We supply load-balancing manipulator arms to small assembly plants, where one arm often has to serve several workstations.
We need an electric motorized base that carries the arm on its column from station to station and stands still under it while it works.

1. The deck carries 250 kg in all: column, arm, accessories and load. The column's foot takes four M12 bolts from above, on a 370 mm square.
2. At a workstation, 50 kg held 2 m from the column, in any direction, must not tip the base. Restoring moment: at least 1.3 times the overturning moment. Column and arm then weigh 70 kg, centred on the column.
3. Plan size without the handle: within 1.0 x 1.0 m, however it is steered. Deck top no higher than 280 mm.
4. Empty mass no more than 450 kg, for our goods lift.
5. One person on foot drives and steers it at 2.5 km/h or more, fully loaded. Handgrips 0.8 to 1.05 m above the floor. Steering at a standstill takes no more than 200 N.
6. Dry indoor concrete, with up to 4 mm of unevenness under any one wheel, and short 5% ramps. Fully loaded, it must hold on a ramp without power.
7. 24 V supply, to suit our chargers, and 350 W of rated traction power. One charge gives 45 minutes of driving.
8. An emergency stop within reach of the driver's hands and another on the base. If the handle is driven into the driver's body, the base must move away.
9. Either handgrip withstands a 400 N push.
10. We need 30 a year. The builder is a plate fabricator with general machine tools and one fitter with a hoist. There is no budget of time for moulds or press tools. Batteries must be renewable without tipping the base over.

# The design

**What tips it, and what holds it down**

The arm sets the mass. I put two fixed casters under the front, 328 mm ahead of the deck's middle, and the column 65 mm ahead of the middle. A 50 kg load 2 m out then hangs 1.74 m beyond the casters: 50 x 9.81 x 1.74 = 850 Nm.

Outriggers would resist that with little weight, but they leave the 1 m square and must be set at every stop. I choose ballast. The 800 x 800 x 25 steel deck plate weighs about 110 kg without its cut-away corner, and 25 and 40 mm ballast plates under it bring the base to about 400 kg. I estimate its centre of mass at 0.29 m behind the tipping line. The base gives 400 x 9.81 x 0.29 = 1,140 Nm and the arm 180 Nm, a ratio of about 1.5.

The column cannot stand in the middle. Its nearest bolt would be 187 mm from the steering axis, and the 28 mm flange of its threaded boss would cut into the drive well's wall, whose outside radius is 175 mm.

**One driven wheel in a corner**

Two driven wheels could steer by speed difference, but need two gearboxes and two controllers. One steered drive wheel in a cut-away corner needs one of each, and the driver's arms do the steering.

Four rigid wheels would leave one in the air on uneven concrete, perhaps the driven one. So the base stands on the fixed casters and the drive wheel, and the fourth wheel, a swivel caster, rides on a sprung arm. Its spring gives 45 N/mm x 16 mm = 720 N. The caster can rise at least 5 mm and fall more than 7 mm.

Under the arm's load that spring would let the corner sink. A jack screw with a star grip blocks the arm when turned home by hand; for travel it is backed off 2 mm. The drive's brake and the caster's total lock then hold the base.

**Torque, ramps and grip**

With 650 kg on a 5% ramp, the 150 mm wheel needs 650 x 9.81 x 0.05 x 0.075 = 24 Nm. Rolling resistance at 2% adds 10 Nm. A 24 V, 350 W motor gives 1.1 Nm at 3,000 rpm. Three spur stages, 18:60, 18:54 and 18:54, make 30:1. At 92% efficiency that is 30 Nm rated and 60 Nm peak, at 100 rpm or 2.8 km/h. The ramp therefore runs above the rating, which the motor bears only for a while: how long must be worked out from its heating, against the length of the buyer's ramps.

The loaded drive wheel carries about 2,150 N, so the ramp asks for a friction coefficient of about 0.2. A spring-applied 2.5 Nm brake on the rotor holds 75 Nm at the wheel. Behind a plug, a screw releases it, so a dead base can be pushed.

**Fitting the drive under the handle**

A vertical motor over the wheel would stand where the handle's foot must go. I lay the motor across the top of the wheel and lean the gear train 20 degrees. Everything stays under a fork plate whose underside is 262 mm above the floor. The lean, with the motor set back 10 mm, puts the wheel 60 mm from the steering axis, on the side away from the driver.

The milled aluminium gearcase is one leg of the fork, and a 12 mm steel cheek at the motor's free end is the other. The wheel overhangs its bearings. At the 20 mm shaft's shoulder, 26 mm from the wheel's middle, the wheel load gives 2,150 x 26 / 785 = 71 MPa. A sideways skid at a friction of 0.5 adds 1,075 x 75 / 785 = 103 MPa, 174 in all. The shoulder's sharp corner can multiply that by 2.5, to 435 MPa, still under the 650 MPa yield of tempered 42CrMo4; the wheel load alone then makes 180 MPa, under its fatigue strength of about 400. The gears are hobbed and case-hardened 16MnCr5. With the brake's 75 Nm, the last pinion's teeth see 1,850 N and about 250 MPa.

The case reaches down to 19 mm above the floor. That is the price of a 54-tooth output gear beside a 150 mm wheel.

**A steering joint that takes the knocks**

The steering bearing sees three tilting moments: wheel load on its trail, 2,150 x 0.06 = 130 Nm; full braking, 1,000 N x 0.30 m = 300 Nm; and a 400 N push at the grips in the worst direction, 0.77 m from it, 310 Nm. Together that is 740 Nm. A 70 x 90 x 10 crossed roller bearing takes 1,100 Nm in one row, where two spaced bearings would need more height; the chosen maker must confirm that rating before release. It sits in a 20 mm plate on a 40 mm riser, 60 mm above the deck in all.

The tiller is a 38 x 3 tube with one bend. The same push gives 308 Nm at its foot, or 115 MPa in S235. Steering swings 100 degrees either way, until an edge of the fork plate meets a bush.

**Leads that follow 200 degrees of steering**

Leads hanging beside the wheel would be caught, and slip rings add wear. Instead the 9 mm motor lead and 6 mm tiller lead lie flat under the bearing plate and roll in a U on a sheet shelf. The U's radius is 44 mm for the motor lead and 52 mm for the other. Both run down a guide and plug into the side of the battery tray.

**The driver's end**

Two loops protect the hands. Thumb throttles turn on a 12 mm cross bar, which also ties the loops to the head. Two preloaded springs centre the throttles, and either alone returns them. A pad on the end of the head closes a switch within its 4 mm travel and drives the base away. One stop button sits between the grips and one on the rear panel. Either cuts the contactor and sets the brake.

**Shapes for thirty a year**

Flat steel is laser- or flame-cut. Skirts and tray are folded, the well wall is rolled, and the deck is welded. Round pieces are turned from bar or tube. The head's shells, grips and throttles are laser-sintered PA12, which needs no mould; the threads in its cover are metal inserts. The motor's stator and rotor, brake, bearings, casters, tyre, switches and batteries are bought.

**Building and reaching it**

The deck is welded and coated first, then receives the sprung arm, casters, panel and tray. The drive, steering plate and tiller are built as one module, lowered onto the riser by hoist and held by six M10 bolts. The head follows.

Two 12 V, 26 Ah batteries sit in the tray. It hangs on keyhole slots, slides off its loosened screws, and is let down and drawn out between the fixed casters. The batteries with their terminal boots stand 139 mm high in it, and the skirt's edge is at 155 mm.

**Check against the brief**

1. Column: the four M12 threads are on 370 mm, met. Payload: 250 kg is the design load, to be proved by a load test.
2. Tipping: about 1.5 over the front, and similar over the side at full steering lock. To be tested on a tilt rig, because the centre of mass is an estimate. It also needs the jack screw home, and there the need is missed: nothing enforces that; if forgotten, the corner sinks about 6 mm before the screw bears. The load then lurches and can trap a hand, so before release a switch must be added at the screw that keeps the manipulator arm locked until the screw is home. How the arm takes that signal has to be settled with the buyer.
3. Size: about 890 x 865 mm with drive wheel and caster pedal swung to their worst positions; deck top 245 mm. Met.
4. Mass: about 400 kg, to be confirmed on the scales.
5. Speed: 2.8 km/h, met. Grips: 0.89 to 0.94 m, met. Steering effort: at a friction of 0.5, 65 Nm on a 0.42 m lever is 155 N, before the tyre's own twist. To be tested.
6. Unevenness: 5 mm against 4 at the least favourable caster position, met. Ramp climbing: 34 Nm against 60 peak, open until the motor's heating is worked out. Ramp holding: 75 Nm against 24, met. The 19 mm under the gearcase rules out high sills and cable covers.
7. Supply: 24 V and 350 W, met; the chargers' plug and current have to be asked of the buyer, as the socket takes 5 A. Driving time: 17 A for 45 minutes takes 13 Ah. The batteries' 26 Ah is a 20-hour figure; at 17 A they give about 15, and less with age. So the real current has to be measured, and the time tested with aged batteries.
8. Both stops are in place, met. Moving away from the driver's body depends on the controller as well as the pad, and is to be tested.
9. Grip load: missed. The nylon head body is the weak piece. I estimate that it reaches its long-term stress limit near 370 N on one grip, though a short 400 N push should hold. That is too thin a margin for a handle: before release the body must be thickened where its stress peaks, and the stress at 400 N worked out again ahead of the test. This adds a little weight and takes room inside the head. The model does not yet include either change: it still has the thinner head body and lacks the switch at the jack screw (point 2).
10. Making and service: no moulds or press tools, and batteries leave from below with the base upright. Met. Gears and sintered pieces have to be ordered from outside.

design.py (build123d, millimetres) builds the pieces and their assembly, and ends with product, the parts list, where each made piece names the folder of its shop programs. Its other words: bodies: what moves as one, the first standing still; joins: how the copies of a body hold; joints: a tree, each at 0 in the pose drawn; holds_by: the pair that keeps a setting, or hand, or load; stops: copies that meet at the end of a range; couples: gears, screws, belts and cables; followers: pushed along until they touch; rolls: how it runs on the floor; springs: their two ends; cables: drawn only; order: each copy with the way it comes from, and how far; show: about six seconds of the product at work; along: threaded on before the wire is fixed; window: a spring in windows of both bodies; carries: the load of its use; yearly: how many are made in a year; spec: the ratings, loads, sizes and flows of such a product; drives: what moves each axis; tools: tool points with their payload. Part 1 of 4:

FILE: design.py
"""Electric mobile base for a manipulator arm: ballasted deck, steered drive wheel, tiller and control head."""
import functools
from math import acos, asin, atan, copysign, cos, degrees, hypot, pi, radians, sin, tan

from build123d import *


# ---------------------------------------------------------------- deck
DECK, DECK_R, DECK_EDGE_R, DECK_LIP, DECK_TOP = 800, 30, 5, 6, 245
DECK_SIDE = 90
TOP_T, SKIRT_T, REBATE = 25, 10, 10.5
DECK_UNDER, SKIRT_H = DECK_TOP - DECK_SIDE, DECK_SIDE - DECK_LIP  # the skirts stand in a rebate, and are welded just under the rounded edge
SKIRT_SEAM_Y, SKIRT_END_Y, SKIRT_END_X = -250, 190, 118
COLUMN_PITCH, COLUMN_Y, BOSS_D = 370, -65, 20
COLUMN_THREAD, BOSS_FLANGE_D, BOSS_FLANGE_T, BOSS_L = 12, 28, 5, TOP_T - 0.5  # the column stands on the deck, so its bolts draw the flanges tight
UPPER_T, LOWER_T, BALLAST_GAP = 25, 40, 1
BAY_HALF, BAY_FRONT, BAY_REAR, BAY_R, WELD_LAND = 145, -240, 160, 10, 8
DUCT_Y, DUCT_X, DUCT_Z = 70, 340, 203  # the upper ballast leaves a duct to the panel, the outlet and the well's vents
UPPER_BOSS_HOLE, LOWER_BOSS_HOLE = 32, 30
EDGE_BREAK, FLAME_BREAK = 0.3, 1.5  # chamfer of the cut edges that a hand meets, and of the flame-cut ones

# ---------------------------------------------------------------- steering
STEER_X, STEER_Y = 290, 340
HEADING = 60
STEER_SWING = 100  # either way from straight ahead
WELL_R, WELL_FROM, WELL_TO = 165, 166, 302
RISER_R, RISER_H, RISER_HALF, RISER_AIM = 200, 40, 65, 238
PLATE_T, PLATE_NOSE_R, PLATE_HALF = 20, 120, 66
PLATE_UNDER = DECK_TOP + RISER_H
PLATE_TOP = PLATE_UNDER + PLATE_T
PLATE_BOLT_R, PLATE_BOLT_STEP = 182, 22.5
OUTLET_ANGLE, OUTLET_W, OUTLET_R, OUTLET_HOLE_R, OUTLET_HOLE_HALF = 193, 10, 152, 145, 7.5  # way out for the arm's supply lead
OUTLET_WAY_R = 184  # that lead comes up through the deck and the riser, clear of all that turns
CLIP_HOLE_R, CLIP_HOLE_ANGLE = 100, 186  # M8 for a clip of that lead, plugged
SLEW_BORE, SLEW_D, SLEW_W, SLEW_LIP, SLEW_LIP_D = 70, 90, 10, 7, 83
RING_D, RING_BORE, RING_T, RING_SCREW_R = 124, 78, 10, 53
CLAMP_GAP = 0.2  # under the bearing ring and the tiller foot, so that their screws clamp the races
RING_PILOT, RACE_TOP = PLATE_T - SLEW_LIP - SLEW_W + CLAMP_GAP, PLATE_UNDER + SLEW_LIP + SLEW_W
RING_SUNK, RING_PROUD = [32.5 + 45 * k for k in range(8)], [55, 145]
STOP_R, STOP_ANGLE, STOP_D, STOP_H, STOP_SEAT = 96, 31, 20, 21, 10  # one bush under the plate, which an edge of the fork meets at each lock
STOP_GAP = degrees(asin(STOP_D / 2 / STOP_R))
STOP_EDGES = (STOP_ANGLE - (90 - STEER_SWING) + STOP_GAP, STOP_ANGLE + 360 - (90 + STEER_SWING) - STOP_GAP)
STEM_FLANGE_D, STEM_FLANGE_T, STEM_SHOULDER_D, STEM_BORE, STEM_SCREW_R, STEM_DOWEL_R = 110, 8, 76, 32, 47, 27
FORK_T, FORK_UNDER, FORK_R, CHEEK_T, CHEEK_HALF, CHEEK_HOLE = 10, 262, 80, 12, 55, 67
STEM_UNDER = FORK_UNDER + FORK_T
STEM_H, STEM_SHOULDER = RACE_TOP - CLAMP_GAP - STEM_UNDER, RACE_TOP - SLEW_W - STEM_UNDER
VENT_D, WELL_VENTS, WELL_VENT_Z = 10, (200, 210, 220), 212  # the top of the battery bay breathes into the well

# ---------------------------------------------------------------- leads: they lie flat under the teardrop plate, and roll in a U between the stem's flange and the riser
MOTOR_LEAD_D, TILLER_LEAD_D, LEAD_PLAY, LEAD_SQUEEZE, LEAD_BEND = 9, 6, 0.2, 0.6, 3  # where a lead lies still, it bends at 3 diameters
TILLER_WRAP, TILLER_RUN = STEM_FLANGE_D / 2 + LEAD_PLAY + TILLER_LEAD_D / 2, WELL_R - LEAD_PLAY - TILLER_LEAD_D / 2
LEAD_PITCH = (MOTOR_LEAD_D + TILLER_LEAD_D) / 2 + LEAD_PLAY
MOTOR_WRAP, MOTOR_RUN = TILLER_WRAP + LEAD_PITCH, TILLER_RUN - LEAD_PITCH  # the U has a radius of 5 diameters of the motor's lead, and 8 of the tiller's
LOOP_FIRST = 171  # where the U stands at right lock; it rolls 60 degrees from there to left lock
LEAD_SLOT_W, LEAD_SLOT_ANGLE, NOTCH_R, NOTCH_END = 9, 248, 54, 222  # the leads' way up through the fork plate
CLAMP_ANGLE, CLAMP_W, CLAMP_H, CLAMP_SCREW_R, CLAMP_RIM = 188, 12, 12, (47, 76), 5
SHELF_T, SHELF_GAP, SHELF_R, SHELF_FROM = 1.5, 10, 84, 132
SHELF_TOP = PLATE_UNDER - SHELF_GAP
GUIDE_FROM, GUIDE_TO, GUIDE_GRIP, GUIDE_R, GUIDE_WALL, GUIDE_H = 244, 268, 5, 145.5, 3.5, 125
GUIDE_EAR_R, GUIDE_EAR_TO, GUIDE_SCREW_R = 113, 251, (120, 138)
MOTOR_DROP, TILLER_DROP = 259.5, 264.5  # where the leads run down in the guide, to turn out under the well's wall

# ---------------------------------------------------------------- tiller
TUBE_D, TUBE_WALL, TUBE_BEND, TUBE_BEND_R = 38, 3, 62, 150
TUBE_FOOT_Z, TUBE_KNEE_Z, TUBE_RUN, TUBE_IN_HEAD = 285, 724, 288, 52
TUBE_TANGENT = TUBE_BEND_R * tan(radians(TUBE_BEND / 2))
FOOT_D, FOOT_T, FOOT_SCREW_R, FOOT_BEVEL = 76, 6, 29, 2  # the weld fills the bevel, and its 3 mm fillet ends 2 mm short of the screws' heads
TUBE_SCREWS, TUBE_SCREW_SEAT = (20, 40), 23
TUBE_NUT_D, TUBE_NUT_BORE, TUBE_NUT_FROM, TUBE_END = 31.7, 16, 10, TUBE_IN_HEAD - 2

# ---------------------------------------------------------------- drive: x away from the operator, y up, z along the axle
WHEEL_D, WHEEL_W, RIM_D, BAND_D, DISH_D, DISH_Z, HUB_Z = 150, 50, 100, 110, 84, -10, 26
TYRE_GRIP = 0.1  # on the radius: the press-on tyre's band is stretched by so much
FIRST_MODULE, MODULE, PINION_TEETH, FIRST_TEETH, GEAR_TEETH, BACKLASH = 1, 1.5, 18, 60, 54, 0.1
TRAIN_ANGLE, MOTOR_BACK = 110, 10
STAGE = MODULE * (PINION_TEETH + GEAR_TEETH) / 2
TRAIN = 2 * STAGE + FIRST_MODULE * (PINION_TEETH + FIRST_TEETH) / 2
CASE_FACE, CASE_FLOOR, CASE_JOINT, GASKET_T, COVER_T, CASE_R, CASE_HALF = 28, 50, 89.6, 0.5, 14, 56, 50
COVER_Z = CASE_JOINT + 0.8 * GASKET_T  # the gasket is squeezed by a fifth
CASE_TOP = FORK_UNDER - WHEEL_D / 2
GEAR_W, GEAR_GAP, FIRST_FACE, GEAR_ROOM, PINION_ROOM, OUTPUT_HUB, HUB_WALL = 16, 2, 12, 2.5, 16, 18, 6.5
B6001, B6002, B6003, B6205, SEAL = (12, 28, 8), (15, 32, 9), (17, 35, 10), (25, 52, 15), (25, 42, 7)
K5, H6, H7 = 0.0052, -0.01, 0.011  # on the radius: of a journal that a bearing is pressed on, of one that it slips on, of a seat that it slips into
RELIEF, END_FLOAT = 6, 0.2  # a bearing seat's floor is relieved to so much under the outer ring; the seats in cover and end shield are deeper by the float
WHEEL_SEAT, OUTPUT_SEAT, PINION_SEAT, ROTOR_SEAT, BRAKE_SEAT = 20, 22, 17, 14, 10
WHEEL_KEY, OUTPUT_KEY, GEAR_KEY, BRAKE_KEY = (6, 28), (6, 16), (5, 14), (3, 10)  # DIN 6885 A: width, length
KEY_DEPTH = {3: 1.8, 5: 3, 6: 3.5}
WHEEL_KEY_Z, OUTPUT_KEY_Z, GEAR_KEY_Z, BRAKE_KEY_Z = 8, 61, 30, -61
MOTOR_D, MOTOR_REAR, MOTOR_PILOT_D, MOTOR_PILOT, MOTOR_BORE, TIE_R = 94, -42, 76, 3, 66, 41
STATOR_D, STATOR_BORE, STATOR_HALF, WINDING, ROTOR_D = 70, 39, 18, 6, 38
GLAND_Z, GLAND_FLAT, GLAND_FLAT_L, GLAND_RISE, GLAND_OUT, GLAND_LEAN = -31, 44, 24, 14, 29, 20
SHIELD_T, SHIELD_PILOT, TIE_SINK, CHEEK_SCREW_R, CHEEK_SCREW_HOLE, CHEEK_TOP_X = 12, 2, 9, 40, 5.8, 30
SHIELD_Z = MOTOR_REAR - SHIELD_T
BRAKE_D, BRAKE_L, BRAKE_SCREW_R, BRAKE_SINK, BRAKE_PLATE_T, BRAKE_AIR = 58, 26, 22.5, 7, 1.5, 0.1
BRAKE_COVER_D, BRAKE_COVER_T, BRAKE_COVER_SCREW_R, RELEASE_D, RELEASE_TRAVEL = 64, 2.5, 15, 8, 0.6
CASE_SCREW_X, CASE_SCREW_Z = 36, (48, 76)
PLUG_D, PLUG_PITCH, PLUG_L = 10, 1, 8  # DIN 906; the case holds 210 g of fluid gear grease NLGI 00, in which a gear of each stage dips, filled at the upper plug and drained at the lower

# ---------------------------------------------------------------- casters: EN 12532 top plate 135 x 110, holes 105 x 80
CASTER_X, CASTER_Y, CASTER_D, CASTER_W, CASTER_RIM_D, CASTER_HUB = 331, 328, 125, 44, 104, 50
CASTER_PLATE, CASTER_HOLES, CASTER_T, CASTER_AXLE, CASTER_SLEEVE, CASTER_TRAIL = (110, 135), (80, 105), 4, 10, 15, 40
CASTER_STRIP, CASTER_BEAD, CASTER_FLARE = 19, 1.5, 0.02  # half the width of a fixed leg's middle strip, the step to its wings, and their slope
PEDAL_PIVOT, PEDAL_REACH, PEDAL_Z, PEDAL_T, PEDAL_SWING = (-12, -42), (84, 128), -39, 3, 7.5  # the swivel caster's total lock

# ---------------------------------------------------------------- the swivel caster's sprung arm
# The base stands on the fixed casters and the drive wheel; this caster yields to the floor. The drive wheel carries 1100 N, 2150 with the load, and 270 less at most over 6 mm of bump.
SWIVEL_Y, PIVOT_Y, PIVOT_D, PIVOT_L = 315, 60, 16, 100
ARM_T, ARM_W, ARM_TONGUE, ARM_NECK, ARM_NOSE, ARM_R, ARM_ROOM = 25, 110, 60, (40, 100), 69, 15, 4
ARM_REACH, PIVOT_Z = SWIVEL_Y - PIVOT_Y, DECK_UNDER + ARM_T / 2
BLOCK_T, BLOCK_W, BLOCK_H, BLOCK_SCREW = 20, 60, 45, 20
BUSH_D, BUSH_L, BUSH_FLANGE_D, BUSH_FLANGE_T, BUSH_PLAY = 18, 17, 24, 1, 0.2
BUSH_BORE = PIVOT_D + 0.07  # E10 once pressed into H7, so it runs free on the m6 pin
BLOCK_INSIDE = ARM_TONGUE / 2 + BUSH_PLAY + BUSH_FLANGE_T
SPRING_SEAT_D, SPRING_SEAT, SPRING_HOLE = 50, 15, 54
JACK_REACH, JACK_GAP, JACK_L = 80, 2, 60  # the jack screw ends the arm's rise; turned home by hand before the manipulator works, it blocks the arm
STAR_D, STAR_H, STAR_HUB_D, STAR_HUB_H, STAR_LOBES, STAR_NOTCH_D, STAR_NOTCH = 63, 40, 26, 21, 7, 20, 6  # its star grip, DIN 6336, outside the sweep of the caster's pedal
JACK_NUT_D, JACK_NUT_H = 40, 10  # its knurled lock nut, DIN 467
DROOP_REACH, DROOP_D, DROOP_L, DROOP_HEAD, DROOP_HOLE = 130, 12, 45, 18, 14  # a shoulder screw ends its fall
ARM_RISE, ARM_FALL = degrees(atan(JACK_GAP / (JACK_REACH + 5))), degrees(atan((DROOP_L - LOWER_T) / (DROOP_REACH + DROOP_HEAD / 2)))

# ---------------------------------------------------------------- electrics under the deck
SHEET_T, TRAY_Z, TRAY_FLANGE, TRAY_SCREW_X, TRAY_SCREW_Y = 2, 72, 174, 163, (-180, -50, 70)
TRAY_FLOOR = TRAY_Z + SHEET_T
BATTERY, BATTERY_X, BATTERY_Y, POST = (175, 166, 125), -45, -43, (70, 55)
STRAP_W, STRAP_FOOT, STRAP_SCREW, FRAME_T, FRAME_W, BATTERY_PLAY = 40, 24, 16, 5, 6, 1
FOAM_T, FOAM_FITTED, FOAM_Y = 5, 3.5, 135
TRAY_VENT_Z, TRAY_VENTS = 50, (-190, -130, -70, -10, 50)
KEYHOLE_D, KEYHOLE_L = 12, 14  # the tray hangs on its loosened screws, is slid off them and let down on the floor, and is drawn out between the fixed casters
SOCKET_Z, MOTOR_SOCKET_Y, TILLER_SOCKET_Y, MOTOR_SOCKET_HOLE, TILLER_SOCKET_HOLE = 128, 128, 90, 22.5, 12.3
MOTOR_PLUG_L, TILLER_PLUG_L = 60, 47
BOARD_AT, BOARD_SIZE, BOARD_T, BOARD_LIFT = (93, 45), (86, 190), 1.6, 8
BOARD_HOLE, BOARD_HOLES = 3.2, [(x, y) for x in (-38, 38) for y in (-90, 14, 90)]
BRIDGE_Y, HEAT_PAD = -31, (76, 16, 9)  # the pad leads the bridge's 3 W (8 at peak) into the tray's floor
CONTACTOR_AT, FUSE_AT, UNIT_SCREW_X = (93, -100), (93, -190), 27
BOARD_PLUGS = {"plus": (-22, -85), "minus": (22, -85), "U": (-26, -14), "V": (0, -14), "W": (26, -14), "motor": (20, 86), "tiller": (-4, 86), "panel": (-25, 86), "coil": (-37, 68)}
PANEL_X, PANEL_Z, PANEL, PANEL_WINDOW, PANEL_SCREWS = -35, 188, (244, 56), (204, 41), (228, 36)
PANEL_HOLE, PANEL_UNITS, UNIT_DEPTH = 22.5, {"charge": -80, "fuse": -42, "breaker": -4, "key": 34, "stop": 78}, 42
POCKET_W, POCKET_Y, POCKET_COVER, POCKET_SCREWS = 220, 300, (266, 106), (246, 70)
POCKET_COVER_Y = DECK / 2 - SKIRT_T - 2 - POCKET_COVER[1] / 2

# ---------------------------------------------------------------- control head: x along the tube from the neck, y to the left, z up
HEAD_HALF, HEAD_WALL, HEAD_SPLIT, NECK_L, SEAM = 30, 3, 12, 27, 0.4
NECK_ROWS = [(0, 28, -25, 24, 13, 13), (NECK_L, HEAD_HALF, -28, 25, 6, 9)]  # x, half width, bottom, top, upper and lower chamfer
HEAD_ROWS = [NECK_ROWS[1], (70, HEAD_HALF, -35, 27, 4, 8), (113, HEAD_HALF, -40, 28, 3, 7), (156, HEAD_HALF, -45, 27, 3, 7), (199, HEAD_HALF, -50, 23, 3, 7), (242, HEAD_HALF, -53, 16, 3, 7)]
WING_ROWS = [(22, 50, 132, -32, 26.5, 7), (33, 59, 114, -32, 26, 5), (44, 62, 105, -31, 23.5, 4), (55, 64, 102, -29, 20.5, 3.2), (66, 64, 101, -28, 16, 2.6)]  # y, x from, x to, bottom, top, fullness
GRIP_PATH = [(82.5, WING_ROWS[-1][0] + SEAM, -6), (85, 81, -11), (96, 98, -21), (114, 113, -31), (141, 121, -41), (167, 124, -43), (186, 119, -33), (193, 104, -21), (192, 85, -11), (190, 66, -5.5), (190, 55, -5), (190, 43, -5)]
GRIP_D, GRIP_WAIST_D = 28, 32
TONGUE, TONGUE_AT, WING_SCREW_Y, SOCKET_PLAY = (20, 26, 16), (82.5, -6), 48, 0.3
POD_ROWS, POD_TOP = [(28, 116, 148, -38), (64, 120, 144, -33)], -7  # y, x from, x to, bottom
SPEED_AT, SPEED_WINDOW, SPEED_PADDLE = (132, 46), (13, 19.4), (26, 12)
BAR_AT = (190, -5)
BAR_D, BAR_HALF, THROTTLE_SWING = 12, 62, 40
BAR_SCREW_Y, BAR_SCREW_SEAT, BAR_SCREW_BOSS, BAR_SCREW_L = 23.5, 12, 8, 20  # two cross screws fix the bar in the head
GRIP_SCREW_Y, GRIP_SCREW_SEAT = 53, 10  # two more fix the grips on the bar, so that neither can press on a throttle
THROTTLE_R, THROTTLE_INNER_R, THROTTLE_TIP, THROTTLE_Y = 26, 17, (37, 19), (30.6, 42.4, 63)
TAIL_RELIEF_R, TAIL_RELIEF_Y = 27, 33  # the tails pass beside the pad
LINK_R, LINK_ANGLE, LINK_D, ROCKER_R, ROCKER_ARM, ROCKER_WEB, ROCKER_HALF, MAGNET_R = 19, -45, 6, 8.5, 11, 5, 13.6, 15
MAGNET_D, MAGNET_L = 6, 6
SCISSOR_WIRE, SCISSOR_COILS, SCISSOR_PITCH, SCISSOR_LEG, SCISSOR_Y = 1.2, 3.5, 1.5, 25, 6  # two centring springs
JAW_X, JAW_TOP, JAW_T = LINK_R * cos(radians(LINK_ANGLE)) - LINK_D / 2, -21, 6  # their legs press on the head's jaws and the rocker's prongs alike
JAW_Y, JAW_ROOM = (3, 12, 13.5), 0.8  # a jaw's inner end, both faces of the cheek at its outer end, and their room to the rocker's swing
SCISSOR_R = JAW_X - SCISSOR_WIRE / 2
PAD_AT, PAD_TILT, PAD_SIZE, PAD_TRAVEL, PAD_FLOOR, PAD_CROWN = (230, -17), 14, (72, 62), 4, 13, 19
NOSE, NOSE_L, PAD_SPRING_SEAT, PAD_SWITCH_X = (58, 54), 8, 1, 16
PAD_LEG_Y, PAD_LEG_T, PAD_LEG_X, PAD_LEG_EYE, PAD_PLAY = 14, 4.5, (-13, 25), 11, 0.25  # the legs slide in the nose and on the cross bar, 50 mm apart
PLUNGER_TRAVEL = 5.5  # the pad stops on the nose before the switch runs out of travel
HEAD_STOP_AT, HEAD_STOP_HOLE, HEAD_STOP_SEAT, HEAD_STOP_WALL, HEAD_STOP_DEPTH = (115, -42), 16.4, 28, 4, 28  # the driver's stop button, between the grips
HORN_X, HORN_SIZE, HORN_TRAVEL = 166, (36, 50), 1.5
KEY_PEGS, KEY_PINS = [(3.4, 0, 0), (1.9, -5.5, 0), (1.9, 5.5, 0)], [(1.2, 0, -5.9), (1.2, 5, -3.8)]  # holes of the Kailh PG1350 key switch: d, x, y
LENS_X, LENS_SIZE, LENS_SHANK, LENS_Z, LENS_RIM = 70, (32, 17), (26, 10), 28, 2
HEAD_BOARD_X, HEAD_BOARD_SIZE, HEAD_BOARD_HOLES = 132, (148, 38), [(x, y) for x in (-38, 16) for y in (-15, 15)]
HEAD_PLUGS = {"tiller": (86, 0), "pad": (118, 9), "left": (134, 9), "right": (134, -9)}
LUG_AT = (219, 4)  # side screws of the cover

PITCH = {3: 0.5, 4: 0.7, 5: 0.8, 6: 1, 8: 1.25, 10: 1.5, 12: 1.75}
CLEAR = {3: 3.4, 4: 4.5, 5: 5.5, 6: 6.6, 8: 9, 10: 11, 12: 13.5}
UP, DOWN = (Align.CENTER, Align.CENTER, Align.MIN), (Align.CENTER, Align.CENTER, Align.MAX)


def polar(radius, angle, centre=(0, 0)):
    return (centre[0] + radius * cos(radians(angle)), centre[1] + radius * sin(radians(angle)))


def grid(size, centre=(0, 0)):
    return [(centre[0] + i * size[0] / 2, centre[1] + j * size[1] / 2) for i in (-1, 1) for j in (-1, 1)]


def circle_of(radius, count, first=0, centre=(0, 0)):
    return [polar(radius, first + 360 * k / count, centre) for k in range(count)]


def on_train(along, across=0):
    return polar(across, TRAIN_ANGLE + 90, polar(along, TRAIN_ANGLE))


# Hole patterns, shared by the pieces that meet there
AXIS = (STEER_X, STEER_Y)
COLUMN_HOLES = grid((COLUMN_PITCH, COLUMN_PITCH), (0, COLUMN_Y))
CASTERS = [(-CASTER_X, -CASTER_Y), (CASTER_X, -CASTER_Y), (-CASTER_X, SWIVEL_Y)]
CASTER_BOLTS = [p for c in CASTERS for p in grid(CASTER_HOLES, c)]
BLOCK_SCREWS = grid((2 * BLOCK_INSIDE + BLOCK_T, 2 * BLOCK_SCREW), (-CASTER_X, PIVOT_Y))
JACK_AT, DROOP_AT = (-CASTER_X, PIVOT_Y + JACK_REACH), (-CASTER_X, PIVOT_Y + DROOP_REACH)
TRAY_SCREWS = [(s * TRAY_SCREW_X, y) for s in (-1, 1) for y in TRAY_SCREW_Y]
TRAY_SOCKETS = [(MOTOR_SOCKET_HOLE, MOTOR_SOCKET_Y), (TILLER_SOCKET_HOLE, TILLER_SOCKET_Y)]
POCKET_HOLES = grid(POCKET_SCREWS, (PANEL_X, POCKET_COVER_Y))
PLATE_BOLTS = [polar(PLATE_BOLT_R, RISER_AIM + (k - 2.5) * PLATE_BOLT_STEP) for k in range(6)]
OUTLET_HOLES = [polar(OUTLET_HOLE_R, OUTLET_ANGLE + s * OUTLET_HOLE_HALF) for s in (-1, 1)]
RING_HOLES = [polar(RING_SCREW_R, a) for a in RING_SUNK + RING_PROUD]
STOP_AT, CLIP_HOLE, OUTLET_WAY = polar(STOP_R, STOP_ANGLE), polar(CLIP_HOLE_R, CLIP_HOLE_ANGLE), polar(OUTLET_WAY_R, OUTLET_ANGLE)
SHELF_SPACERS = [polar(116, 136), polar(173, 168.5)]
GUIDE_SCREWS = [polar(r, (GUIDE_FROM + GUIDE_EAR_TO) / 2) for r in GUIDE_SCREW_R]
SHELF_SCREWS = SHELF_SPACERS + GUIDE_SCREWS
STEM_SCREWS, FOOT_SCREWS = circle_of(STEM_SCREW_R, 6, 30), circle_of(FOOT_SCREW_R, 4, 45)
STEM_DOWELS, FOOT_DOWELS = circle_of(STEM_DOWEL_R, 2), circle_of(FOOT_SCREW_R, 2)
CLAMP_SCREWS = [polar(r, CLAMP_ANGLE) for r in CLAMP_SCREW_R]
FORK_CASE_SCREWS = [(-MOTOR_BACK + s * CASE_SCREW_X, z) for s in (-1, 1) for z in CASE_SCREW_Z]
FORK_CHEEK_SCREWS = [(-MOTOR_BACK + s * CHEEK_TOP_X, SHIELD_Z - CHEEK_T / 2) for s in (-1, 1)]
SECOND_AT, FIRST_AT, MOTOR_AT = on_train(STAGE), on_train(2 * STAGE), on_train(TRAIN)
TRAIL = MOTOR_BACK - MOTOR_AT[0]
GEAR_POCKETS = [((0, 0), MODULE * (GEAR_TEETH / 2 + 1) + GEAR_ROOM), (SECOND_AT, MODULE * (GEAR_TEETH / 2 + 1) + GEAR_ROOM), (FIRST_AT, FIRST_MODULE * (FIRST_TEETH / 2 + 1) + GEAR_ROOM), (MOTOR_AT, PINION_ROOM)]
COVER_SCREWS = [on_train(a, s * b) for a, b in ((-35, 35.5), (27, 48), (92, 46)) for s in (-1, 1)] + [polar(41, a, MOTOR_AT) for a in (5, 90, 175)]
COVER_DOWELS = [on_train(-50), polar(28, 135, MOTOR_AT)]
COVER_PLUGS = [MOTOR_AT, on_train(-32)]
TIES, CHEEK_SCREWS, BRAKE_SCREWS = circle_of(TIE_R, 4, 45), circle_of(CHEEK_SCREW_R, 4), circle_of(BRAKE_SCREW_R, 3, 60)
BRAKE_COVER_SCREWS, BRAKE_LEAD = circle_of(BRAKE_COVER_SCREW_R, 2, 90), (BRAKE_SCREW_R, 0)
STRAP_HOLES = [(BATTERY_X, BATTERY_Y + s * (BATTERY[1] + STRAP_SCREW)) for s in (-1, 1)]
UNIT_HOLES = [(c[0] + s * UNIT_SCREW_X, c[1]) for c in (CONTACTOR_AT, FUSE_AT) for s in (-1, 1)]
STANDOFFS = [(BOARD_AT[0] + x, BOARD_AT[1] + y) for x, y in BOARD_HOLES]
TRAY_SEATS = [(6.4, STRAP_HOLES), (5.4, UNIT_HOLES), (4.2, STANDOFFS)]  # for the self-clinching nuts and standoffs
BAR_THREADS = [(s * y, out, seat) for y, out, seat in ((BAR_SCREW_Y, (0, 1, 0), BAR_SCREW_SEAT), (GRIP_SCREW_Y, (1, 0, 0), GRIP_SCREW_SEAT)) for s in (-1, 1)]  # along the cross bar, side and seat of the screw's head
LINK_AT = polar(LINK_R, LINK_ANGLE)
PAD_PLANE = Plane(origin=(PAD_AT[0], 0, PAD_AT[1]), x_dir=(-sin(radians(PAD_TILT)), 0, -cos(radians(PAD_TILT))), z_dir=(cos(radians(PAD_TILT)), 0, -sin(radians(PAD_TILT))))
PAD_BAR = tuple(PAD_PLANE.to_local_coords(Vector(BAR_AT[0], 0, BAR_AT[1])))[::2]  # the cross bar's x and z, seen from the pad

# Half sections of the turned pieces: (radius, z), with the size of the chamfer where a corner has one
BOSS_SECTION = [(COLUMN_THREAD / 2, -BOSS_FLANGE_T), (BOSS_FLANGE_D / 2, -BOSS_FLANGE_T, 0.5), (BOSS_FLANGE_D / 2, 0), (BOSS_D / 2 + 0.03, 0), (BOSS_D / 2 + 0.03, BOSS_L, 0.5), (COLUMN_THREAD / 2, BOSS_L)]
RING_SECTION = [(SLEW_LIP_D / 2, -RING_PILOT), (SLEW_D / 2 - 0.04, -RING_PILOT, 0.5), (SLEW_D / 2 - 0.04, 0), (RING_D / 2, 0, 0.5), (RING_D / 2, RING_T, 1), (RING_BORE / 2, RING_T, 0.5), (RING_BORE / 2, 0), (SLEW_LIP_D / 2, 0)]
STOP_SECTION = [(CLEAR[8] / 2, 0), (STOP_D / 2, 0, 0.5), (STOP_D / 2, STOP_H, 0.5), (7, STOP_H), (7, STOP_SEAT), (CLEAR[8] / 2, STOP_SEAT)]
STEM_SECTION = [(STEM_BORE / 2, 0, 1), (STEM_FLANGE_D / 2, 0, 0.5), (STEM_FLANGE_D / 2, STEM_FLANGE_T, 0.5), (STEM_SHOULDER_D / 2, STEM_FLANGE_T), (STEM_SHOULDER_D / 2, STEM_SHOULDER), (SLEW_BORE / 2 + H6, STEM_SHOULDER),
                (SLEW_BORE / 2 + H6, STEM_H, 0.5), (TUBE_D / 2 + 0.3, STEM_H, 1), (TUBE_D / 2 + 0.3, TUBE_FOOT_Z - STEM_UNDER - 1), (STEM_BORE / 2, TUBE_FOOT_Z - STEM_UNDER - 1)]
FOOT_SECTION = [(TUBE_D / 2 + 0.1, 0, 1), (FOOT_D / 2, 0, 0.3), (FOOT_D / 2, FOOT_T, 0.5), (TUBE_D / 2 + 0.1, FOOT_T, FOOT_BEVEL)]
TUBE_NUT_SECTION = [(TUBE_NUT_BORE / 2, TUBE_NUT_FROM, 1), (TUBE_NUT_D / 2, TUBE_NUT_FROM, 1), (TUBE_NUT_D / 2, TUBE_END), (TUBE_D / 2 - 0.5, TUBE_END), (TUBE_D / 2 - 0.5, TUBE_IN_HEAD, 0.5), (TUBE_NUT_BORE / 2, TUBE_IN_HEAD, 1)]
HOUSING_SECTION = [(MOTOR_BORE / 2, MOTOR_REAR, 0.5), (MOTOR_D / 2, MOTOR_REAR, 0.5), (MOTOR_D / 2, CASE_FACE, 0.5), (MOTOR_PILOT_D / 2 - 0.03, CASE_FACE), (MOTOR_PILOT_D / 2 - 0.03, CASE_FACE + MOTOR_PILOT - 0.5, 0.5),
                   (STATOR_D / 2 + 0.03, CASE_FACE + MOTOR_PILOT - 0.5, 0.5), (STATOR_D / 2 + 0.03, -STATOR_HALF), (MOTOR_BORE / 2, -STATOR_HALF)]
FRONT_BEARING_Z, REAR_BEARING_Z, PINION_Z = CASE_FACE + MOTOR_PILOT, MOTOR_REAR + SHIELD_PILOT - B6001[2], (53, 68)
SHIELD_SECTION = [((B6001[1] - RELIEF) / 2, SHIELD_Z), (MOTOR_D / 2, SHIELD_Z, 0.5), (MOTOR_D / 2, MOTOR_REAR, 0.5), (MOTOR_BORE / 2 - 0.03, MOTOR_REAR), (MOTOR_BORE / 2 - 0.03, MOTOR_REAR + SHIELD_PILOT, 0.5),
                  (B6001[1] / 2 + H7, MOTOR_REAR + SHIELD_PILOT, 0.5), (B6001[1] / 2 + H7, REAR_BEARING_Z - END_FLOAT), ((B6001[1] - RELIEF) / 2, REAR_BEARING_Z - END_FLOAT)]
BRAKE_COVER_SECTION = [(RELEASE_D / 2, -BRAKE_COVER_T), (BRAKE_COVER_D / 2, -BRAKE_COVER_T, 1.5), (BRAKE_COVER_D / 2, BRAKE_L - 0.5, 0.3), (BRAKE_COVER_D / 2 - BRAKE_COVER_T, BRAKE_L - 0.5, 0.5), (BRAKE_COVER_D / 2 - BRAKE_COVER_T, 0), (RELEASE_D / 2, 0)]
ROTOR_SHAFT_SECTION = [(0, SHIELD_Z - 13), (BRAKE_SEAT / 2, SHIELD_Z - 13, 0.5), (BRAKE_SEAT / 2, SHIELD_Z - 1), (B6001[0] / 2 + K5, SHIELD_Z - 1, 0.3), (B6001[0] / 2 + K5, REAR_BEARING_Z + B6001[2]), (ROTOR_SEAT / 2, REAR_BEARING_Z + B6001[2], 0.3),
                       (ROTOR_SEAT / 2, STATOR_HALF), (B6002[0] / 2 + K5, STATOR_HALF), (B6002[0] / 2 + K5, FRONT_BEARING_Z + B6002[2]), (9.5, FRONT_BEARING_Z + B6002[2]), (9.5, FRONT_BEARING_Z + B6002[2] + 2), (7.5, FRONT_BEARING_Z + B6002[2] + 2), (7.5, PINION_Z[0]), (0, PINION_Z[0])]
SPAN = COVER_Z - CASE_FLOOR
PINION_FACE = (GEAR_GAP - 1, GEAR_GAP + GEAR_W + 1)
PINION_SHAFT_SECTION = [(0, -B6002[2]), (B6002[0] / 2 + K5, -B6002[2], 0.5), (B6002[0] / 2 + K5, 0), (10, 0), (10, SPAN - GEAR_GAP - GEAR_W), (PINION_SEAT / 2, SPAN - GEAR_GAP - GEAR_W), (PINION_SEAT / 2, SPAN - GEAR_GAP, 0.3),
                        (B6002[0] / 2 + K5, SPAN - GEAR_GAP), (B6002[0] / 2 + K5, SPAN + B6002[2], 0.5), (0, SPAN + B6002[2])]
SPACER_SECTION = [(B6002[0] / 2 + 0.1, 0), (10, 0), (10, GEAR_GAP), (B6002[0] / 2 + 0.1, GEAR_GAP)]
CLIP_Z, CLIP_GROOVE = CASE_FLOOR + GEAR_GAP + OUTPUT_HUB, (21, 1.3)  # DIN 471, 22 x 1.2
OUTPUT_SECTION = [(0, DISH_Z + 0.5), (WHEEL_SEAT / 2, DISH_Z + 0.5, 0.5), (WHEEL_SEAT / 2, HUB_Z), (B6205[0] / 2 + K5, HUB_Z, 0.8), (B6205[0] / 2 + K5, CASE_FLOOR), (15, CASE_FLOOR), (15, CASE_FLOOR + GEAR_GAP), (OUTPUT_SEAT / 2, CASE_FLOOR + GEAR_GAP),
                  (OUTPUT_SEAT / 2, COVER_Z, 0.5), (B6003[0] / 2 + K5, COVER_Z), (B6003[0] / 2 + K5, COVER_Z + B6003[2], 0.5), (0, COVER_Z + B6003[2])]
CENTRE_SECTION = [(WHEEL_SEAT / 2 + 0.01, DISH_Z, 0.5), (DISH_D / 2, DISH_Z), (DISH_D / 2, -WHEEL_W / 2, 1), (RIM_D / 2 + TYRE_GRIP, -WHEEL_W / 2, 1), (RIM_D / 2 + TYRE_GRIP, WHEEL_W / 2, 1), (20, WHEEL_W / 2), (20, HUB_Z), (WHEEL_SEAT / 2 + 0.01, HUB_Z, 0.5)]
END_WASHER_T = 4
END_WASHER_SECTION = [(CLEAR[8] / 2, 0), (16, 0, 0.5), (16, END_WASHER_T), (CLEAR[8] / 2, END_WASHER_T)]
BAR_SECTION = [(0, -BAR_HALF), (BAR_D / 2, -BAR_HALF, 1), (BAR_D / 2, BAR_HALF, 1), (0, BAR_HALF)]
LINK_HALF = THROTTLE_Y[0] + 5
LINK_SECTION = [(0, -LINK_HALF), (LINK_D / 2, -LINK_HALF, 0.3), (LINK_D / 2, LINK_HALF, 0.3), (0, LINK_HALF)]


# ================================================================ sketches and cutters that several pieces use
def chamfered(section):
    """The corners of a half section, its chamfers worked in."""
    points = []
    for k, (r, z, *size) in enumerate(section):
        corner = Vector(r, z)
        ends = [Vector(*section[j % len(section)][:2]) for j in (k - 1, k + 1)]
        points += [tuple(corner + (end - corner).normalized() * size[0])[:2] for end in ends] if size else [(r, z)]
    return points


def half_section(section):
    return Face(Wire.make_polygon([(r, 0, z) for r, z in chamfered(section)]))


def tapped(size, depth):
    """Cutter for a blind tapped hole below z = 0: the thread, and three pitches of core hole under it."""
    core, floor = (size - PITCH[size]) / 2, -depth - 3 * PITCH[size]
    return Solid.revolve(half_section([(0, 0), (0, floor), (core, floor), (core, -depth), (size / 2, -depth), (size / 2, 0)]), 360, Axis.Z)


def countersunk(size, depth):
    """Cutter for an ISO 10642 screw, head flush at z = 0."""
    head, hole = 1.12 * size, CLEAR[size] / 2
    return Solid.revolve(half_section([(0, 0), (0, -depth), (hole, -depth), (hole, hole - head), (head, 0)]), 360, Axis.Z)


def mouth(d):
    """Cutter that breaks the edge of a hole of diameter d, whose mouth is at z = 0."""
    return Solid.revolve(half_section([(0, 0), (0, -2 * EDGE_BREAK), (d / 2 - EDGE_BREAK, -2 * EDGE_BREAK), (d / 2 + EDGE_BREAK, 0)]), 360, Axis.Z)


def below(z):
    """A face that looks down, with the x of the piece."""
    return Plane(origin=(0, 0, z), x_dir=(1, 0, 0), z_dir=(0, 0, -1))


def from_below(points, z=0):
    return [Location((*p, z), (180, 0, 0)) for p in points]


def involute(module, teeth):
    """A spur gear's outline, 20 degrees, with a tooth on +x."""
    pitch = module * teeth / 2
    base, tip, root = pitch * cos(radians(20)), pitch + module, pitch - 1.25 * module
    roll = lambda r: tan(acos(base / r)) - acos(base / r)
    half = lambda r: degrees(pi / 2 / teeth - BACKLASH / 2 / pitch + roll(pitch) - roll(max(r, base)))
    radii = [root, (root + tip) / 2, tip] if root > base else [base, pitch + module / 6, tip]
    edges = []
    for k in range(teeth):
        at = 360 * k / teeth
        rise, fall = ([polar(r, at + s * half(r)) for r in radii] for s in (-1, 1))
        foot, heel, next_foot = polar(root, at - half(root)), polar(root, at + half(root)), polar(root, at + 360 / teeth - half(root))
        edges += [Edge.make_three_point_arc(*rise), Edge.make_line(rise[-1], fall[-1]), Edge.make_three_point_arc(*fall[::-1]), Edge.make_line(heel, next_foot)]
        if root < base:
            edges += [Edge.make_line(foot, rise[0]), Edge.make_line(fall[0], heel)]
    return Face(Wire(edges))


def key_seat(key, shaft_d, z):
    """Cutter for a parallel key's seat on the +x side of a shaft."""
    with BuildPart() as cutter:
        with BuildSketch(Plane.YZ.offset(shaft_d / 2 - KEY_DEPTH[key[0]])):
            with Locations((0, z)):
                SlotOverall(key[1], key[0], rotation=90)
        extrude(amount=key[0])
    return cutter.part


def keyway_top(key, shaft_d):
    return shaft_d / 2 - KEY_DEPTH[key[0]] + key[0] + 0.3


def keyway(key, shaft_d):
    return Solid.make_box(keyway_top(key, shaft_d), key[0] + 0.03, 200, Plane(origin=(0, -(key[0] + 0.03) / 2, -100)))


def arc_band(inner, outer, start, end):
    with BuildSketch() as band:
        with BuildLine():
            arcs = [CenterArc((0, 0), r, start, end - start) for r in (inner, outer)]
            Line(arcs[0] @ 0, arcs[1] @ 0)
            Line(arcs[0] @ 1, arcs[1] @ 1)
        make_face()
    return band.sketch


def well_notch(radius):
    """The corner that the drive module takes from the deck."""
    edge, far = DECK / 2, DECK
    with BuildSketch() as notch:
        with Locations(AXIS):
            Circle(radius)
        Polygon(AXIS, polar(WELL_R, WELL_TO + 1, AXIS), (edge, SKIRT_END_Y), (far, SKIRT_END_Y), (far, far), (SKIRT_END_X, far), (SKIRT_END_X, edge), polar(WELL_R, WELL_FROM - 1, AXIS), align=None)
    return notch.sketch


def ballast_outline(land=0):
    inset = SKIRT_T + BALLAST_GAP + land
    with BuildSketch() as outline:
        RectangleRounded(DECK - 2 * inset, DECK - 2 * inset, DECK_R - inset)
        with Locations(AXIS):
            Circle(WELL_R + inset, mode=Mode.SUBTRACT)
        with Locations((STEER_X, SKIRT_END_Y - 10 - land), (SKIRT_END_X - 10 - land, STEER_Y)):
            Rectangle(DECK, DECK, align=Align.MIN, mode=Mode.SUBTRACT)
    return outline.sketch


def skirt_band():
    with BuildSketch() as band:
        RectangleRounded(DECK, DECK, DECK_R)
        RectangleRounded(DECK - 2 * SKIRT_T, DECK - 2 * SKIRT_T, DECK_R - SKIRT_T, mode=Mode.SUBTRACT)
    return band.sketch


def case_outline():
    lean = tan(radians(TRAIN_ANGLE - 90))
    right, left = on_train(0, -CASE_R), on_train(0, CASE_R)
    x0, x1 = MOTOR_AT[0] - CASE_HALF, MOTOR_AT[0] + CASE_HALF
    with BuildSketch() as outline:
        with BuildLine():
            Polyline(right, (x1, right[1] + (right[0] - x1) / lean), (x1, CASE_TOP), (x0, CASE_TOP), (x0, left[1] + (left[0] - x0) / lean), left)
            ThreePointArc(left, on_train(-CASE_R), right)
        make_face()
        fillet(outline.vertices().group_by(Axis.Y)[-1], 3)
        fillet([v for v in outline.vertices() if abs(v.X - x1) < 0.01 and v.Y < CASE_TOP - 10], 12)
    return outline.sketch


def gear_pocket():
    with BuildSketch() as pocket:
        for centre, radius in GEAR_POCKETS:
            with Locations(centre):
                Circle(radius)
    return pocket.sketch


def bearing_seat(bearing, relief=1, deeper=0):
    """Cutter for a bearing's seat below z = 0: lead-in, seat, and a floor that touches the outer ring only."""
    r, w, inner = bearing[1] / 2 + H7, bearing[2] + deeper, (bearing[1] - RELIEF) / 2
    return Solid.revolve(half_section([(0, 0), (0, -w - relief), (inner, -w - relief), (inner, -w), (r, -w), (r, -0.4), (r + 0.4, 0)]), 360, Axis.Z)


# ================================================================ deck
def make_top_plate():
    with BuildPart() as plate:
        with BuildSketch():
            RectangleRounded(DECK, DECK, DECK_R)
        extrude(amount=TOP_T)
        fillet(plate.edges().group_by(Axis.Z)[-1], DECK_EDGE_R)
        with BuildSketch():  # rebate for the skirts
            RectangleRounded(DECK + 2, DECK + 2, DECK_R)
            RectangleRounded(DECK - 2 * REBATE, DECK - 2 * REBATE, DECK_R - REBATE, mode=Mode.SUBTRACT)
        extrude(amount=TOP_T - DECK_LIP, mode=Mode.SUBTRACT)
        extrude(well_notch(WELL_R), amount=TOP_T, mode=Mode.SUBTRACT)
        with Locations(*[(*p, TOP_T) for p in COLUMN_HOLES]):
            Hole(BOSS_D / 2)
            add(mouth(BOSS_D), mode=Mode.SUBTRACT)
        with Locations(polar(OUTLET_WAY_R, OUTLET_ANGLE, AXIS)):
            Hole(OUTLET_W / 2)
    return plate.part


def make_front_skirt():
    with BuildPart() as skirt:
        with BuildSketch():
            add(skirt_band())
            Polygon((-DECK, -DECK), (DECK, -DECK), (DECK, SKIRT_END_Y), (0, SKIRT_END_Y), (0, SKIRT_SEAM_Y), (-DECK, SKIRT_SEAM_Y), align=None, mode=Mode.INTERSECT)
        extrude(amount=SKIRT_H)
        chamfer(skirt.edges().group_by(Axis.Z)[0] + skirt.edges().filter_by(Axis.Z).group_by(Axis.Y)[-1], EDGE_BREAK)
    return skirt.part


def make_rear_skirt():
    outside = Plane(origin=(PANEL_X, DECK / 2, PANEL_Z - DECK_UNDER), x_dir=(-1, 0, 0), z_dir=(0, 1, 0))
    with BuildPart() as skirt:
        with BuildSketch():
            add(skirt_band())
            Polygon((-DECK, SKIRT_SEAM_Y), (SKIRT_END_X, SKIRT_SEAM_Y), (SKIRT_END_X, DECK), (-DECK, DECK), align=None, mode=Mode.INTERSECT)
        extrude(amount=SKIRT_H)
        chamfer(skirt.edges().group_by(Axis.Z)[0] + skirt.edges().filter_by(Axis.Z).group_by(Axis.X)[-1], EDGE_BREAK)
        with BuildSketch(outside):  # window and screws of the panel
            RectangleRounded(*PANEL_WINDOW, 5)
            with Locations(*grid(PANEL_SCREWS)):
                Circle(5 / 2)
        extrude(amount=-SKIRT_T, mode=Mode.SUBTRACT)
    return skirt.part


def make_well_wall():
    with BuildPart() as wall:
        extrude(arc_band(WELL_R, WELL_R + SKIRT_T, WELL_FROM, WELL_TO), amount=DECK_SIDE - TOP_T, dir=(0, 0, 1))
        chamfer(wall.edges().group_by(Axis.Z)[0] + wall.edges().filter_by(Axis.Z), EDGE_BREAK)
        for angle in WELL_VENTS:
            with Locations(Plane(origin=(*polar(WELL_R, angle), WELL_VENT_Z - DECK_UNDER), z_dir=(*polar(1, angle), 0))):
                Hole(VENT_D / 2, 2 * SKIRT_T)
    return wall.part


def make_upper_ballast():
    half = BAY_HALF - WELD_LAND
    with BuildPart() as ballast:
        with BuildSketch():
            add(ballast_outline(WELD_LAND))
            with Locations((0, BAY_FRONT + WELD_LAND)):
                RectangleRounded(2 * half, DECK, BAY_R, align=(Align.CENTER, Align.MIN), mode=Mode.SUBTRACT)
            with Locations((0, DUCT_Y)):
                RectangleRounded(DUCT_X, DECK, BAY_R, align=Align.MIN, mode=Mode.SUBTRACT)
            with Locations(*COLUMN_HOLES[:3]):
                Circle(UPPER_BOSS_HOLE / 2, mode=Mode.SUBTRACT)
            with Locations(CASTERS[2]):
                Circle(SPRING_HOLE / 2, mode=Mode.SUBTRACT)
        extrude(amount=UPPER_T)
        for size, points in ((8, BLOCK_SCREWS), (10, [DROOP_AT])):
            with Locations(*points):
                Hole(size / 2)
    return ballast.part


def lower_outline():
    with BuildSketch() as outline:
        add(ballast_outline())
        fillet(outline.vertices().sort_by_distance((SKIRT_END_X - SKIRT_T, STEER_Y, 0))[0], 2 * FLAME_BREAK)  # lets the chamfer run round the inside corner
        with Locations((0, BAY_FRONT)):
            RectangleRounded(2 * BAY_HALF, BAY_REAR - BAY_FRONT, BAY_R, align=(Align.CENTER, Align.MIN), mode=Mode.SUBTRACT)
        with Locations((PANEL_X, POCKET_Y)):
            RectangleRounded(POCKET_W, DECK, BAY_R, align=(Align.CENTER, Align.MIN), mode=Mode.SUBTRACT)
        with Locations((ARM_W / 2 + ARM_ROOM - CASTER_X, PIVOT_Y - BLOCK_W / 2 - ARM_ROOM)):
            RectangleRounded(DECK, DECK, BAY_R, align=(Align.MAX, Align.MIN), mode=Mode.SUBTRACT)
    return outline.sketch

def make_lower_ballast():
    with BuildPart() as ballast:
        extrude(lower_outline(), amount=LOWER_T, dir=(0, 0, 1))
        chamfer(ballast.edges().group_by(Axis.Z)[0], FLAME_BREAK)
        with Locations(*from_below(COLUMN_HOLES)):
            Hole(LOWER_BOSS_HOLE / 2)
            add(mouth(LOWER_BOSS_HOLE), mode=Mode.SUBTRACT)
        with Locations(*from_below(CASTER_BOLTS[:8])):
            add(tapped(10, 22), mode=Mode.SUBTRACT)
        with Locations(*from_below(TRAY_SCREWS + POCKET_HOLES)):
            add(tapped(6, 14), mode=Mode.SUBTRACT)
    return ballast.part


def make_riser():
    with BuildPart() as riser:
        extrude(arc_band(WELL_R, RISER_R, RISER_AIM - RISER_HALF, RISER_AIM + RISER_HALF), amount=RISER_H, dir=(0, 0, 1))
        with Locations(*[(*p, RISER_H) for p in PLATE_BOLTS]):
            add(tapped(10, 22), mode=Mode.SUBTRACT)
        with Locations(OUTLET_WAY):
            Hole(OUTLET_W / 2)
    return riser.part


def make_column_boss():
    """Takes one M12 bolt of the arm's column; the flange bears under the top plate."""
    with BuildPart() as boss:
        revolve(half_section(BOSS_SECTION), Axis.Z)
    return boss.part


# ================================================================ the swivel caster's arm
def arm_outline():
    side = [(ARM_TONGUE / 2, -PIVOT_D), (ARM_TONGUE / 2, ARM_NECK[0]), (ARM_W / 2, ARM_NECK[1]), (ARM_W / 2, ARM_REACH + ARM_NOSE)]
    with BuildSketch() as outline:
        Polygon(*side, *[(-x, y) for x, y in side[::-1]], align=None)
        fillet([v for v in outline.vertices() if v.Y > 0], ARM_R)
    return outline.sketch


def make_caster_arm():
    with BuildPart() as arm:
        extrude(arm_outline(), amount=ARM_T, dir=(0, 0, 1))
        chamfer(arm.edges().filter_by(Plane.XY), EDGE_BREAK)
        with Locations(Location((0, 0, ARM_T / 2), (0, 90, 0))):
            Hole(PIVOT_D / 2)
        with Locations((0, ARM_REACH, ARM_T)):
            Hole(SPRING_SEAT_D / 2, SPRING_SEAT)
        for size, points in ((10, grid(CASTER_HOLES, (0, ARM_REACH))), (12, [(0, JACK_REACH)]), (DROOP_HOLE, [(0, DROOP_REACH)])):
            with Locations(*points):
                Hole(size / 2)
    return arm.part


def block_outline():
    with BuildSketch() as outline:
        with Locations((0, LOWER_T - ARM_T / 2)):
            RectangleRounded(BLOCK_W, BLOCK_H, 2, align=(Align.CENTER, Align.MAX))
    return outline.sketch


def make_pivot_block():
    with BuildPart() as block:
        extrude(block_outline(), amount=BLOCK_T)
        with Locations((0, 0, BLOCK_T)):
            CounterSinkHole(BUSH_D / 2, BUSH_D / 2 + 1, counter_sink_angle=90)
        with Locations(*[Location((s * BLOCK_SCREW, 0, BLOCK_T / 2), (90, 0, 0)) for s in (-1, 1)]):
            Hole(CLEAR[8] / 2)
    return block.part


# ================================================================ steering
def teardrop():
    turn = PLATE_HALF + degrees(acos(PLATE_NOSE_R / RISER_R))
    with BuildSketch() as outline:
        with BuildLine():
            back = CenterArc((0, 0), RISER_R, RISER_AIM - PLATE_HALF, 2 * PLATE_HALF)
            nose = CenterArc((0, 0), PLATE_NOSE_R, RISER_AIM + turn, 360 - 2 * turn)
            Line(back @ 1, nose @ 0)
            Line(nose @ 1, back @ 0)
        make_face()
    return outline.sketch


def slotted_teardrop():
    with BuildSketch() as outline:
        add(teardrop())
        with Locations(polar((OUTLET_R + RISER_R + OUTLET_W) / 2, OUTLET_ANGLE)):
            SlotCenterToCenter(RISER_R + OUTLET_W - OUTLET_R, OUTLET_W, rotation=OUTLET_ANGLE, mode=Mode.SUBTRACT)
    return outline.sketch


def make_teardrop_plate():
    with BuildPart() as plate:
        extrude(slotted_teardrop(), amount=PLATE_T, dir=(0, 0, 1))
        chamfer(plate.edges().filter_by(Plane.XY), EDGE_BREAK)
        Hole(SLEW_LIP_D / 2)
        with Locations((0, 0, PLATE_T)):
            add(bearing_seat((SLEW_BORE, SLEW_D, PLATE_T - SLEW_LIP), 0.5).intersect(Solid.make_cylinder(SLEW_D, PLATE_T - SLEW_LIP, below(0))), mode=Mode.SUBTRACT)
        for size, points in ((CLEAR[10], PLATE_BOLTS), (6, RING_HOLES), (5, OUTLET_HOLES), (8, [CLIP_HOLE])):
            with Locations(*points):
                Hole(size / 2)
        for size, depth, points in ((4, 11, SHELF_SCREWS), (8, 12, [STOP_AT])):
            with Locations(*from_below(points)):
                add(tapped(size, depth), mode=Mode.SUBTRACT)
    return plate.part


def make_bearing_ring():
    with BuildPart() as ring:
        revolve(half_section(RING_SECTION), Axis.Z)
        with Locations(*[(*p, RING_T) for p in RING_HOLES[:len(RING_SUNK)]]):
            CounterBoreHole(CLEAR[6] / 2, 11 / 2, 6.5)
            add(mouth(11), mode=Mode.SUBTRACT)
        with Locations(*RING_HOLES[len(RING_SUNK):]):
            Hole(CLEAR[6] / 2)
    return ring.part


def make_stop_bush():
    with BuildPart() as bush:
        revolve(half_section(STOP_SECTION), Axis.Z)
    return bush.part


def make_stem():
    with BuildPart() as stem:
        revolve(half_section(STEM_SECTION), Axis.Z)
        with Locations(*[(*p, STEM_FLANGE_T) for p in STEM_SCREWS]):
            add(countersunk(6, STEM_FLANGE_T), mode=Mode.SUBTRACT)
        with Locations(*[(*p, STEM_H) for p in FOOT_SCREWS]):
            add(tapped(6, 12), mode=Mode.SUBTRACT)
        with Locations(*STEM_DOWELS):
            Hole(5.05 / 2, 8)
        with Locations(*[(*p, STEM_H) for p in FOOT_DOWELS]):
            Hole(5 / 2, 11)
        with Locations(CLAMP_SCREWS[0]):
            Hole(CLEAR[3] / 2)
    return stem.part


def lead_slot():
    """The tiller lead's way under the stem's flange: where its bend begins, the bend's centre, and the angle at which it runs round the flange."""
    bend = LEAD_BEND * TILLER_LEAD_D
    aside = asin(bend / (TILLER_WRAP - bend))
    end = LEAD_SLOT_ANGLE - degrees(aside)
    return polar(bend / tan(aside), LEAD_SLOT_ANGLE), polar(TILLER_WRAP - bend, end), end


def fork_outline():
    reach, (knee, centre, end) = STOP_R + STOP_D / 2, lead_slot()
    with BuildSketch() as outline:
        Polygon((0, 0), polar(reach, STOP_EDGES[0]), (CHEEK_HALF - MOTOR_BACK, CASE_JOINT), (-CHEEK_HALF - MOTOR_BACK, CASE_JOINT), polar(reach, STOP_EDGES[1]), align=None)
        fillet([v for v in outline.vertices() if hypot(v.X, v.Y) > FORK_R], 4)
        Circle(FORK_R)
        add(arc_band(NOTCH_R, reach, STOP_EDGES[1], NOTCH_END), mode=Mode.SUBTRACT)
        with Locations((knee[0] / 2, knee[1] / 2)):
            SlotCenterToCenter(hypot(*knee), LEAD_SLOT_W, rotation=LEAD_SLOT_ANGLE, mode=Mode.SUBTRACT)
        with Locations(centre):
            add(arc_band(*[LEAD_BEND * TILLER_LEAD_D + s * LEAD_SLOT_W / 2 for s in (-1, 1)], end, LEAD_SLOT_ANGLE + 90), mode=Mode.SUBTRACT)
    return outline.sketch


def make_fork_plate():
    with BuildPart() as plate:
        extrude(fork_outline(), amount=FORK_T)
        for size, points in ((6, STEM_SCREWS), (5, STEM_DOWELS), (3, CLAMP_SCREWS)):
            with Locations(*points):
                Hole(size / 2)
        for size, points in ((8, FORK_CASE_SCREWS), (5, FORK_CHEEK_SCREWS)):
            with Locations(*[(*p, FORK_T) for p in points]):
                add(countersunk(size, FORK_T), mode=Mode.SUBTRACT)
    return plate.part


def cheek_outline():
    top = CASE_TOP - MOTOR_AT[1]
    with BuildSketch() as outline:
        with BuildLine():
            Polyline((CHEEK_HALF, 0), (CHEEK_HALF, top), (-CHEEK_HALF, top), (-CHEEK_HALF, 0))
            CenterArc((0, 0), CHEEK_HALF, 180, 180)
        make_face()
        Circle(CHEEK_HOLE / 2, mode=Mode.SUBTRACT)
    return outline.sketch


def make_fork_cheek():
    """The fork's near leg: it steadies the motor's free end and guards it. The gearcase is the far leg."""
    with BuildPart() as cheek:
        extrude(cheek_outline(), amount=CHEEK_T, dir=(0, 0, 1))
        with Locations(*CHEEK_SCREWS):
            Hole(CHEEK_SCREW_HOLE / 2)
        with Locations(*[Location((s * CHEEK_TOP_X, CASE_TOP - MOTOR_AT[1], CHEEK_T / 2), (-90, 0, 0)) for s in (-1, 1)]):
            add(tapped(5, 12), mode=Mode.SUBTRACT)
    return cheek.part


def lead_grooves(radii):
    """Section of a clamp's grooves for the motor's lead and the tiller's, about the face that it presses them on."""
    with BuildSketch() as grooves:
        for radius, d in zip(radii, (MOTOR_LEAD_D, TILLER_LEAD_D)):
            with Locations((radius, 0)):
                RectangleRounded(d + 4 * LEAD_PLAY, 2 * (d - LEAD_SQUEEZE), d / 4)
    return grooves.sketch


def make_lead_clamp():
    """Bridges from the stem's flange to the fork plate, and presses both leads down on that.."""
    start, end = CLAMP_SCREW_R[0] - CLAMP_RIM, CLAMP_SCREW_R[1] + CLAMP_RIM
    with BuildPart() as clamp:
        with BuildSketch():
            with Locations(((start + end) / 2, 0)):
                RectangleRounded(end - start, CLAMP_W, 3)
        extrude(amount=CLAMP_H)
        Cylinder(TILLER_WRAP, TILLER_LEAD_D - LEAD_SQUEEZE, align=UP, mode=Mode.SUBTRACT)
        Cylinder(STEM_FLANGE_D / 2 + 2 * LEAD_PLAY, STEM_FLANGE_T, align=UP, mode=Mode.SUBTRACT)
        revolve(Plane.XZ * lead_grooves((MOTOR_WRAP, TILLER_WRAP)), Axis.Z, mode=Mode.SUBTRACT)
        with Locations(*[(r, 0, CLAMP_H) for r in CLAMP_SCREW_R]):
            add(countersunk(3, CLAMP_H), mode=Mode.SUBTRACT)
    return clamp.part


def shelf_outline():
    with BuildSketch() as outline:
        add(arc_band(SHELF_R, WELL_R - 1, SHELF_FROM, GUIDE_FROM - 0.2))
        add(arc_band(SHELF_R, GUIDE_R - 0.5, SHELF_FROM, GUIDE_EAR_TO))
        add(arc_band(SHELF_R, RISER_R - 20, SHELF_FROM, RISER_AIM - RISER_HALF - 1))
        add(teardrop(), mode=Mode.INTERSECT)
        with Locations(*SHELF_SCREWS):
            Circle(CLEAR[4] / 2, mode=Mode.SUBTRACT)
    return outline.sketch


def make_lead_shelf():
    """Carries the leads' rolling U, and shuts it off from the drive under it.."""
    with BuildPart() as shelf:
        extrude(shelf_outline(), amount=SHELF_T, dir=(0, 0, 1))
        chamfer([edge for face in shelf.faces().filter_by(Plane.XY) for edge in face.outer_wire().edges()], EDGE_BREAK)
    return shelf.part
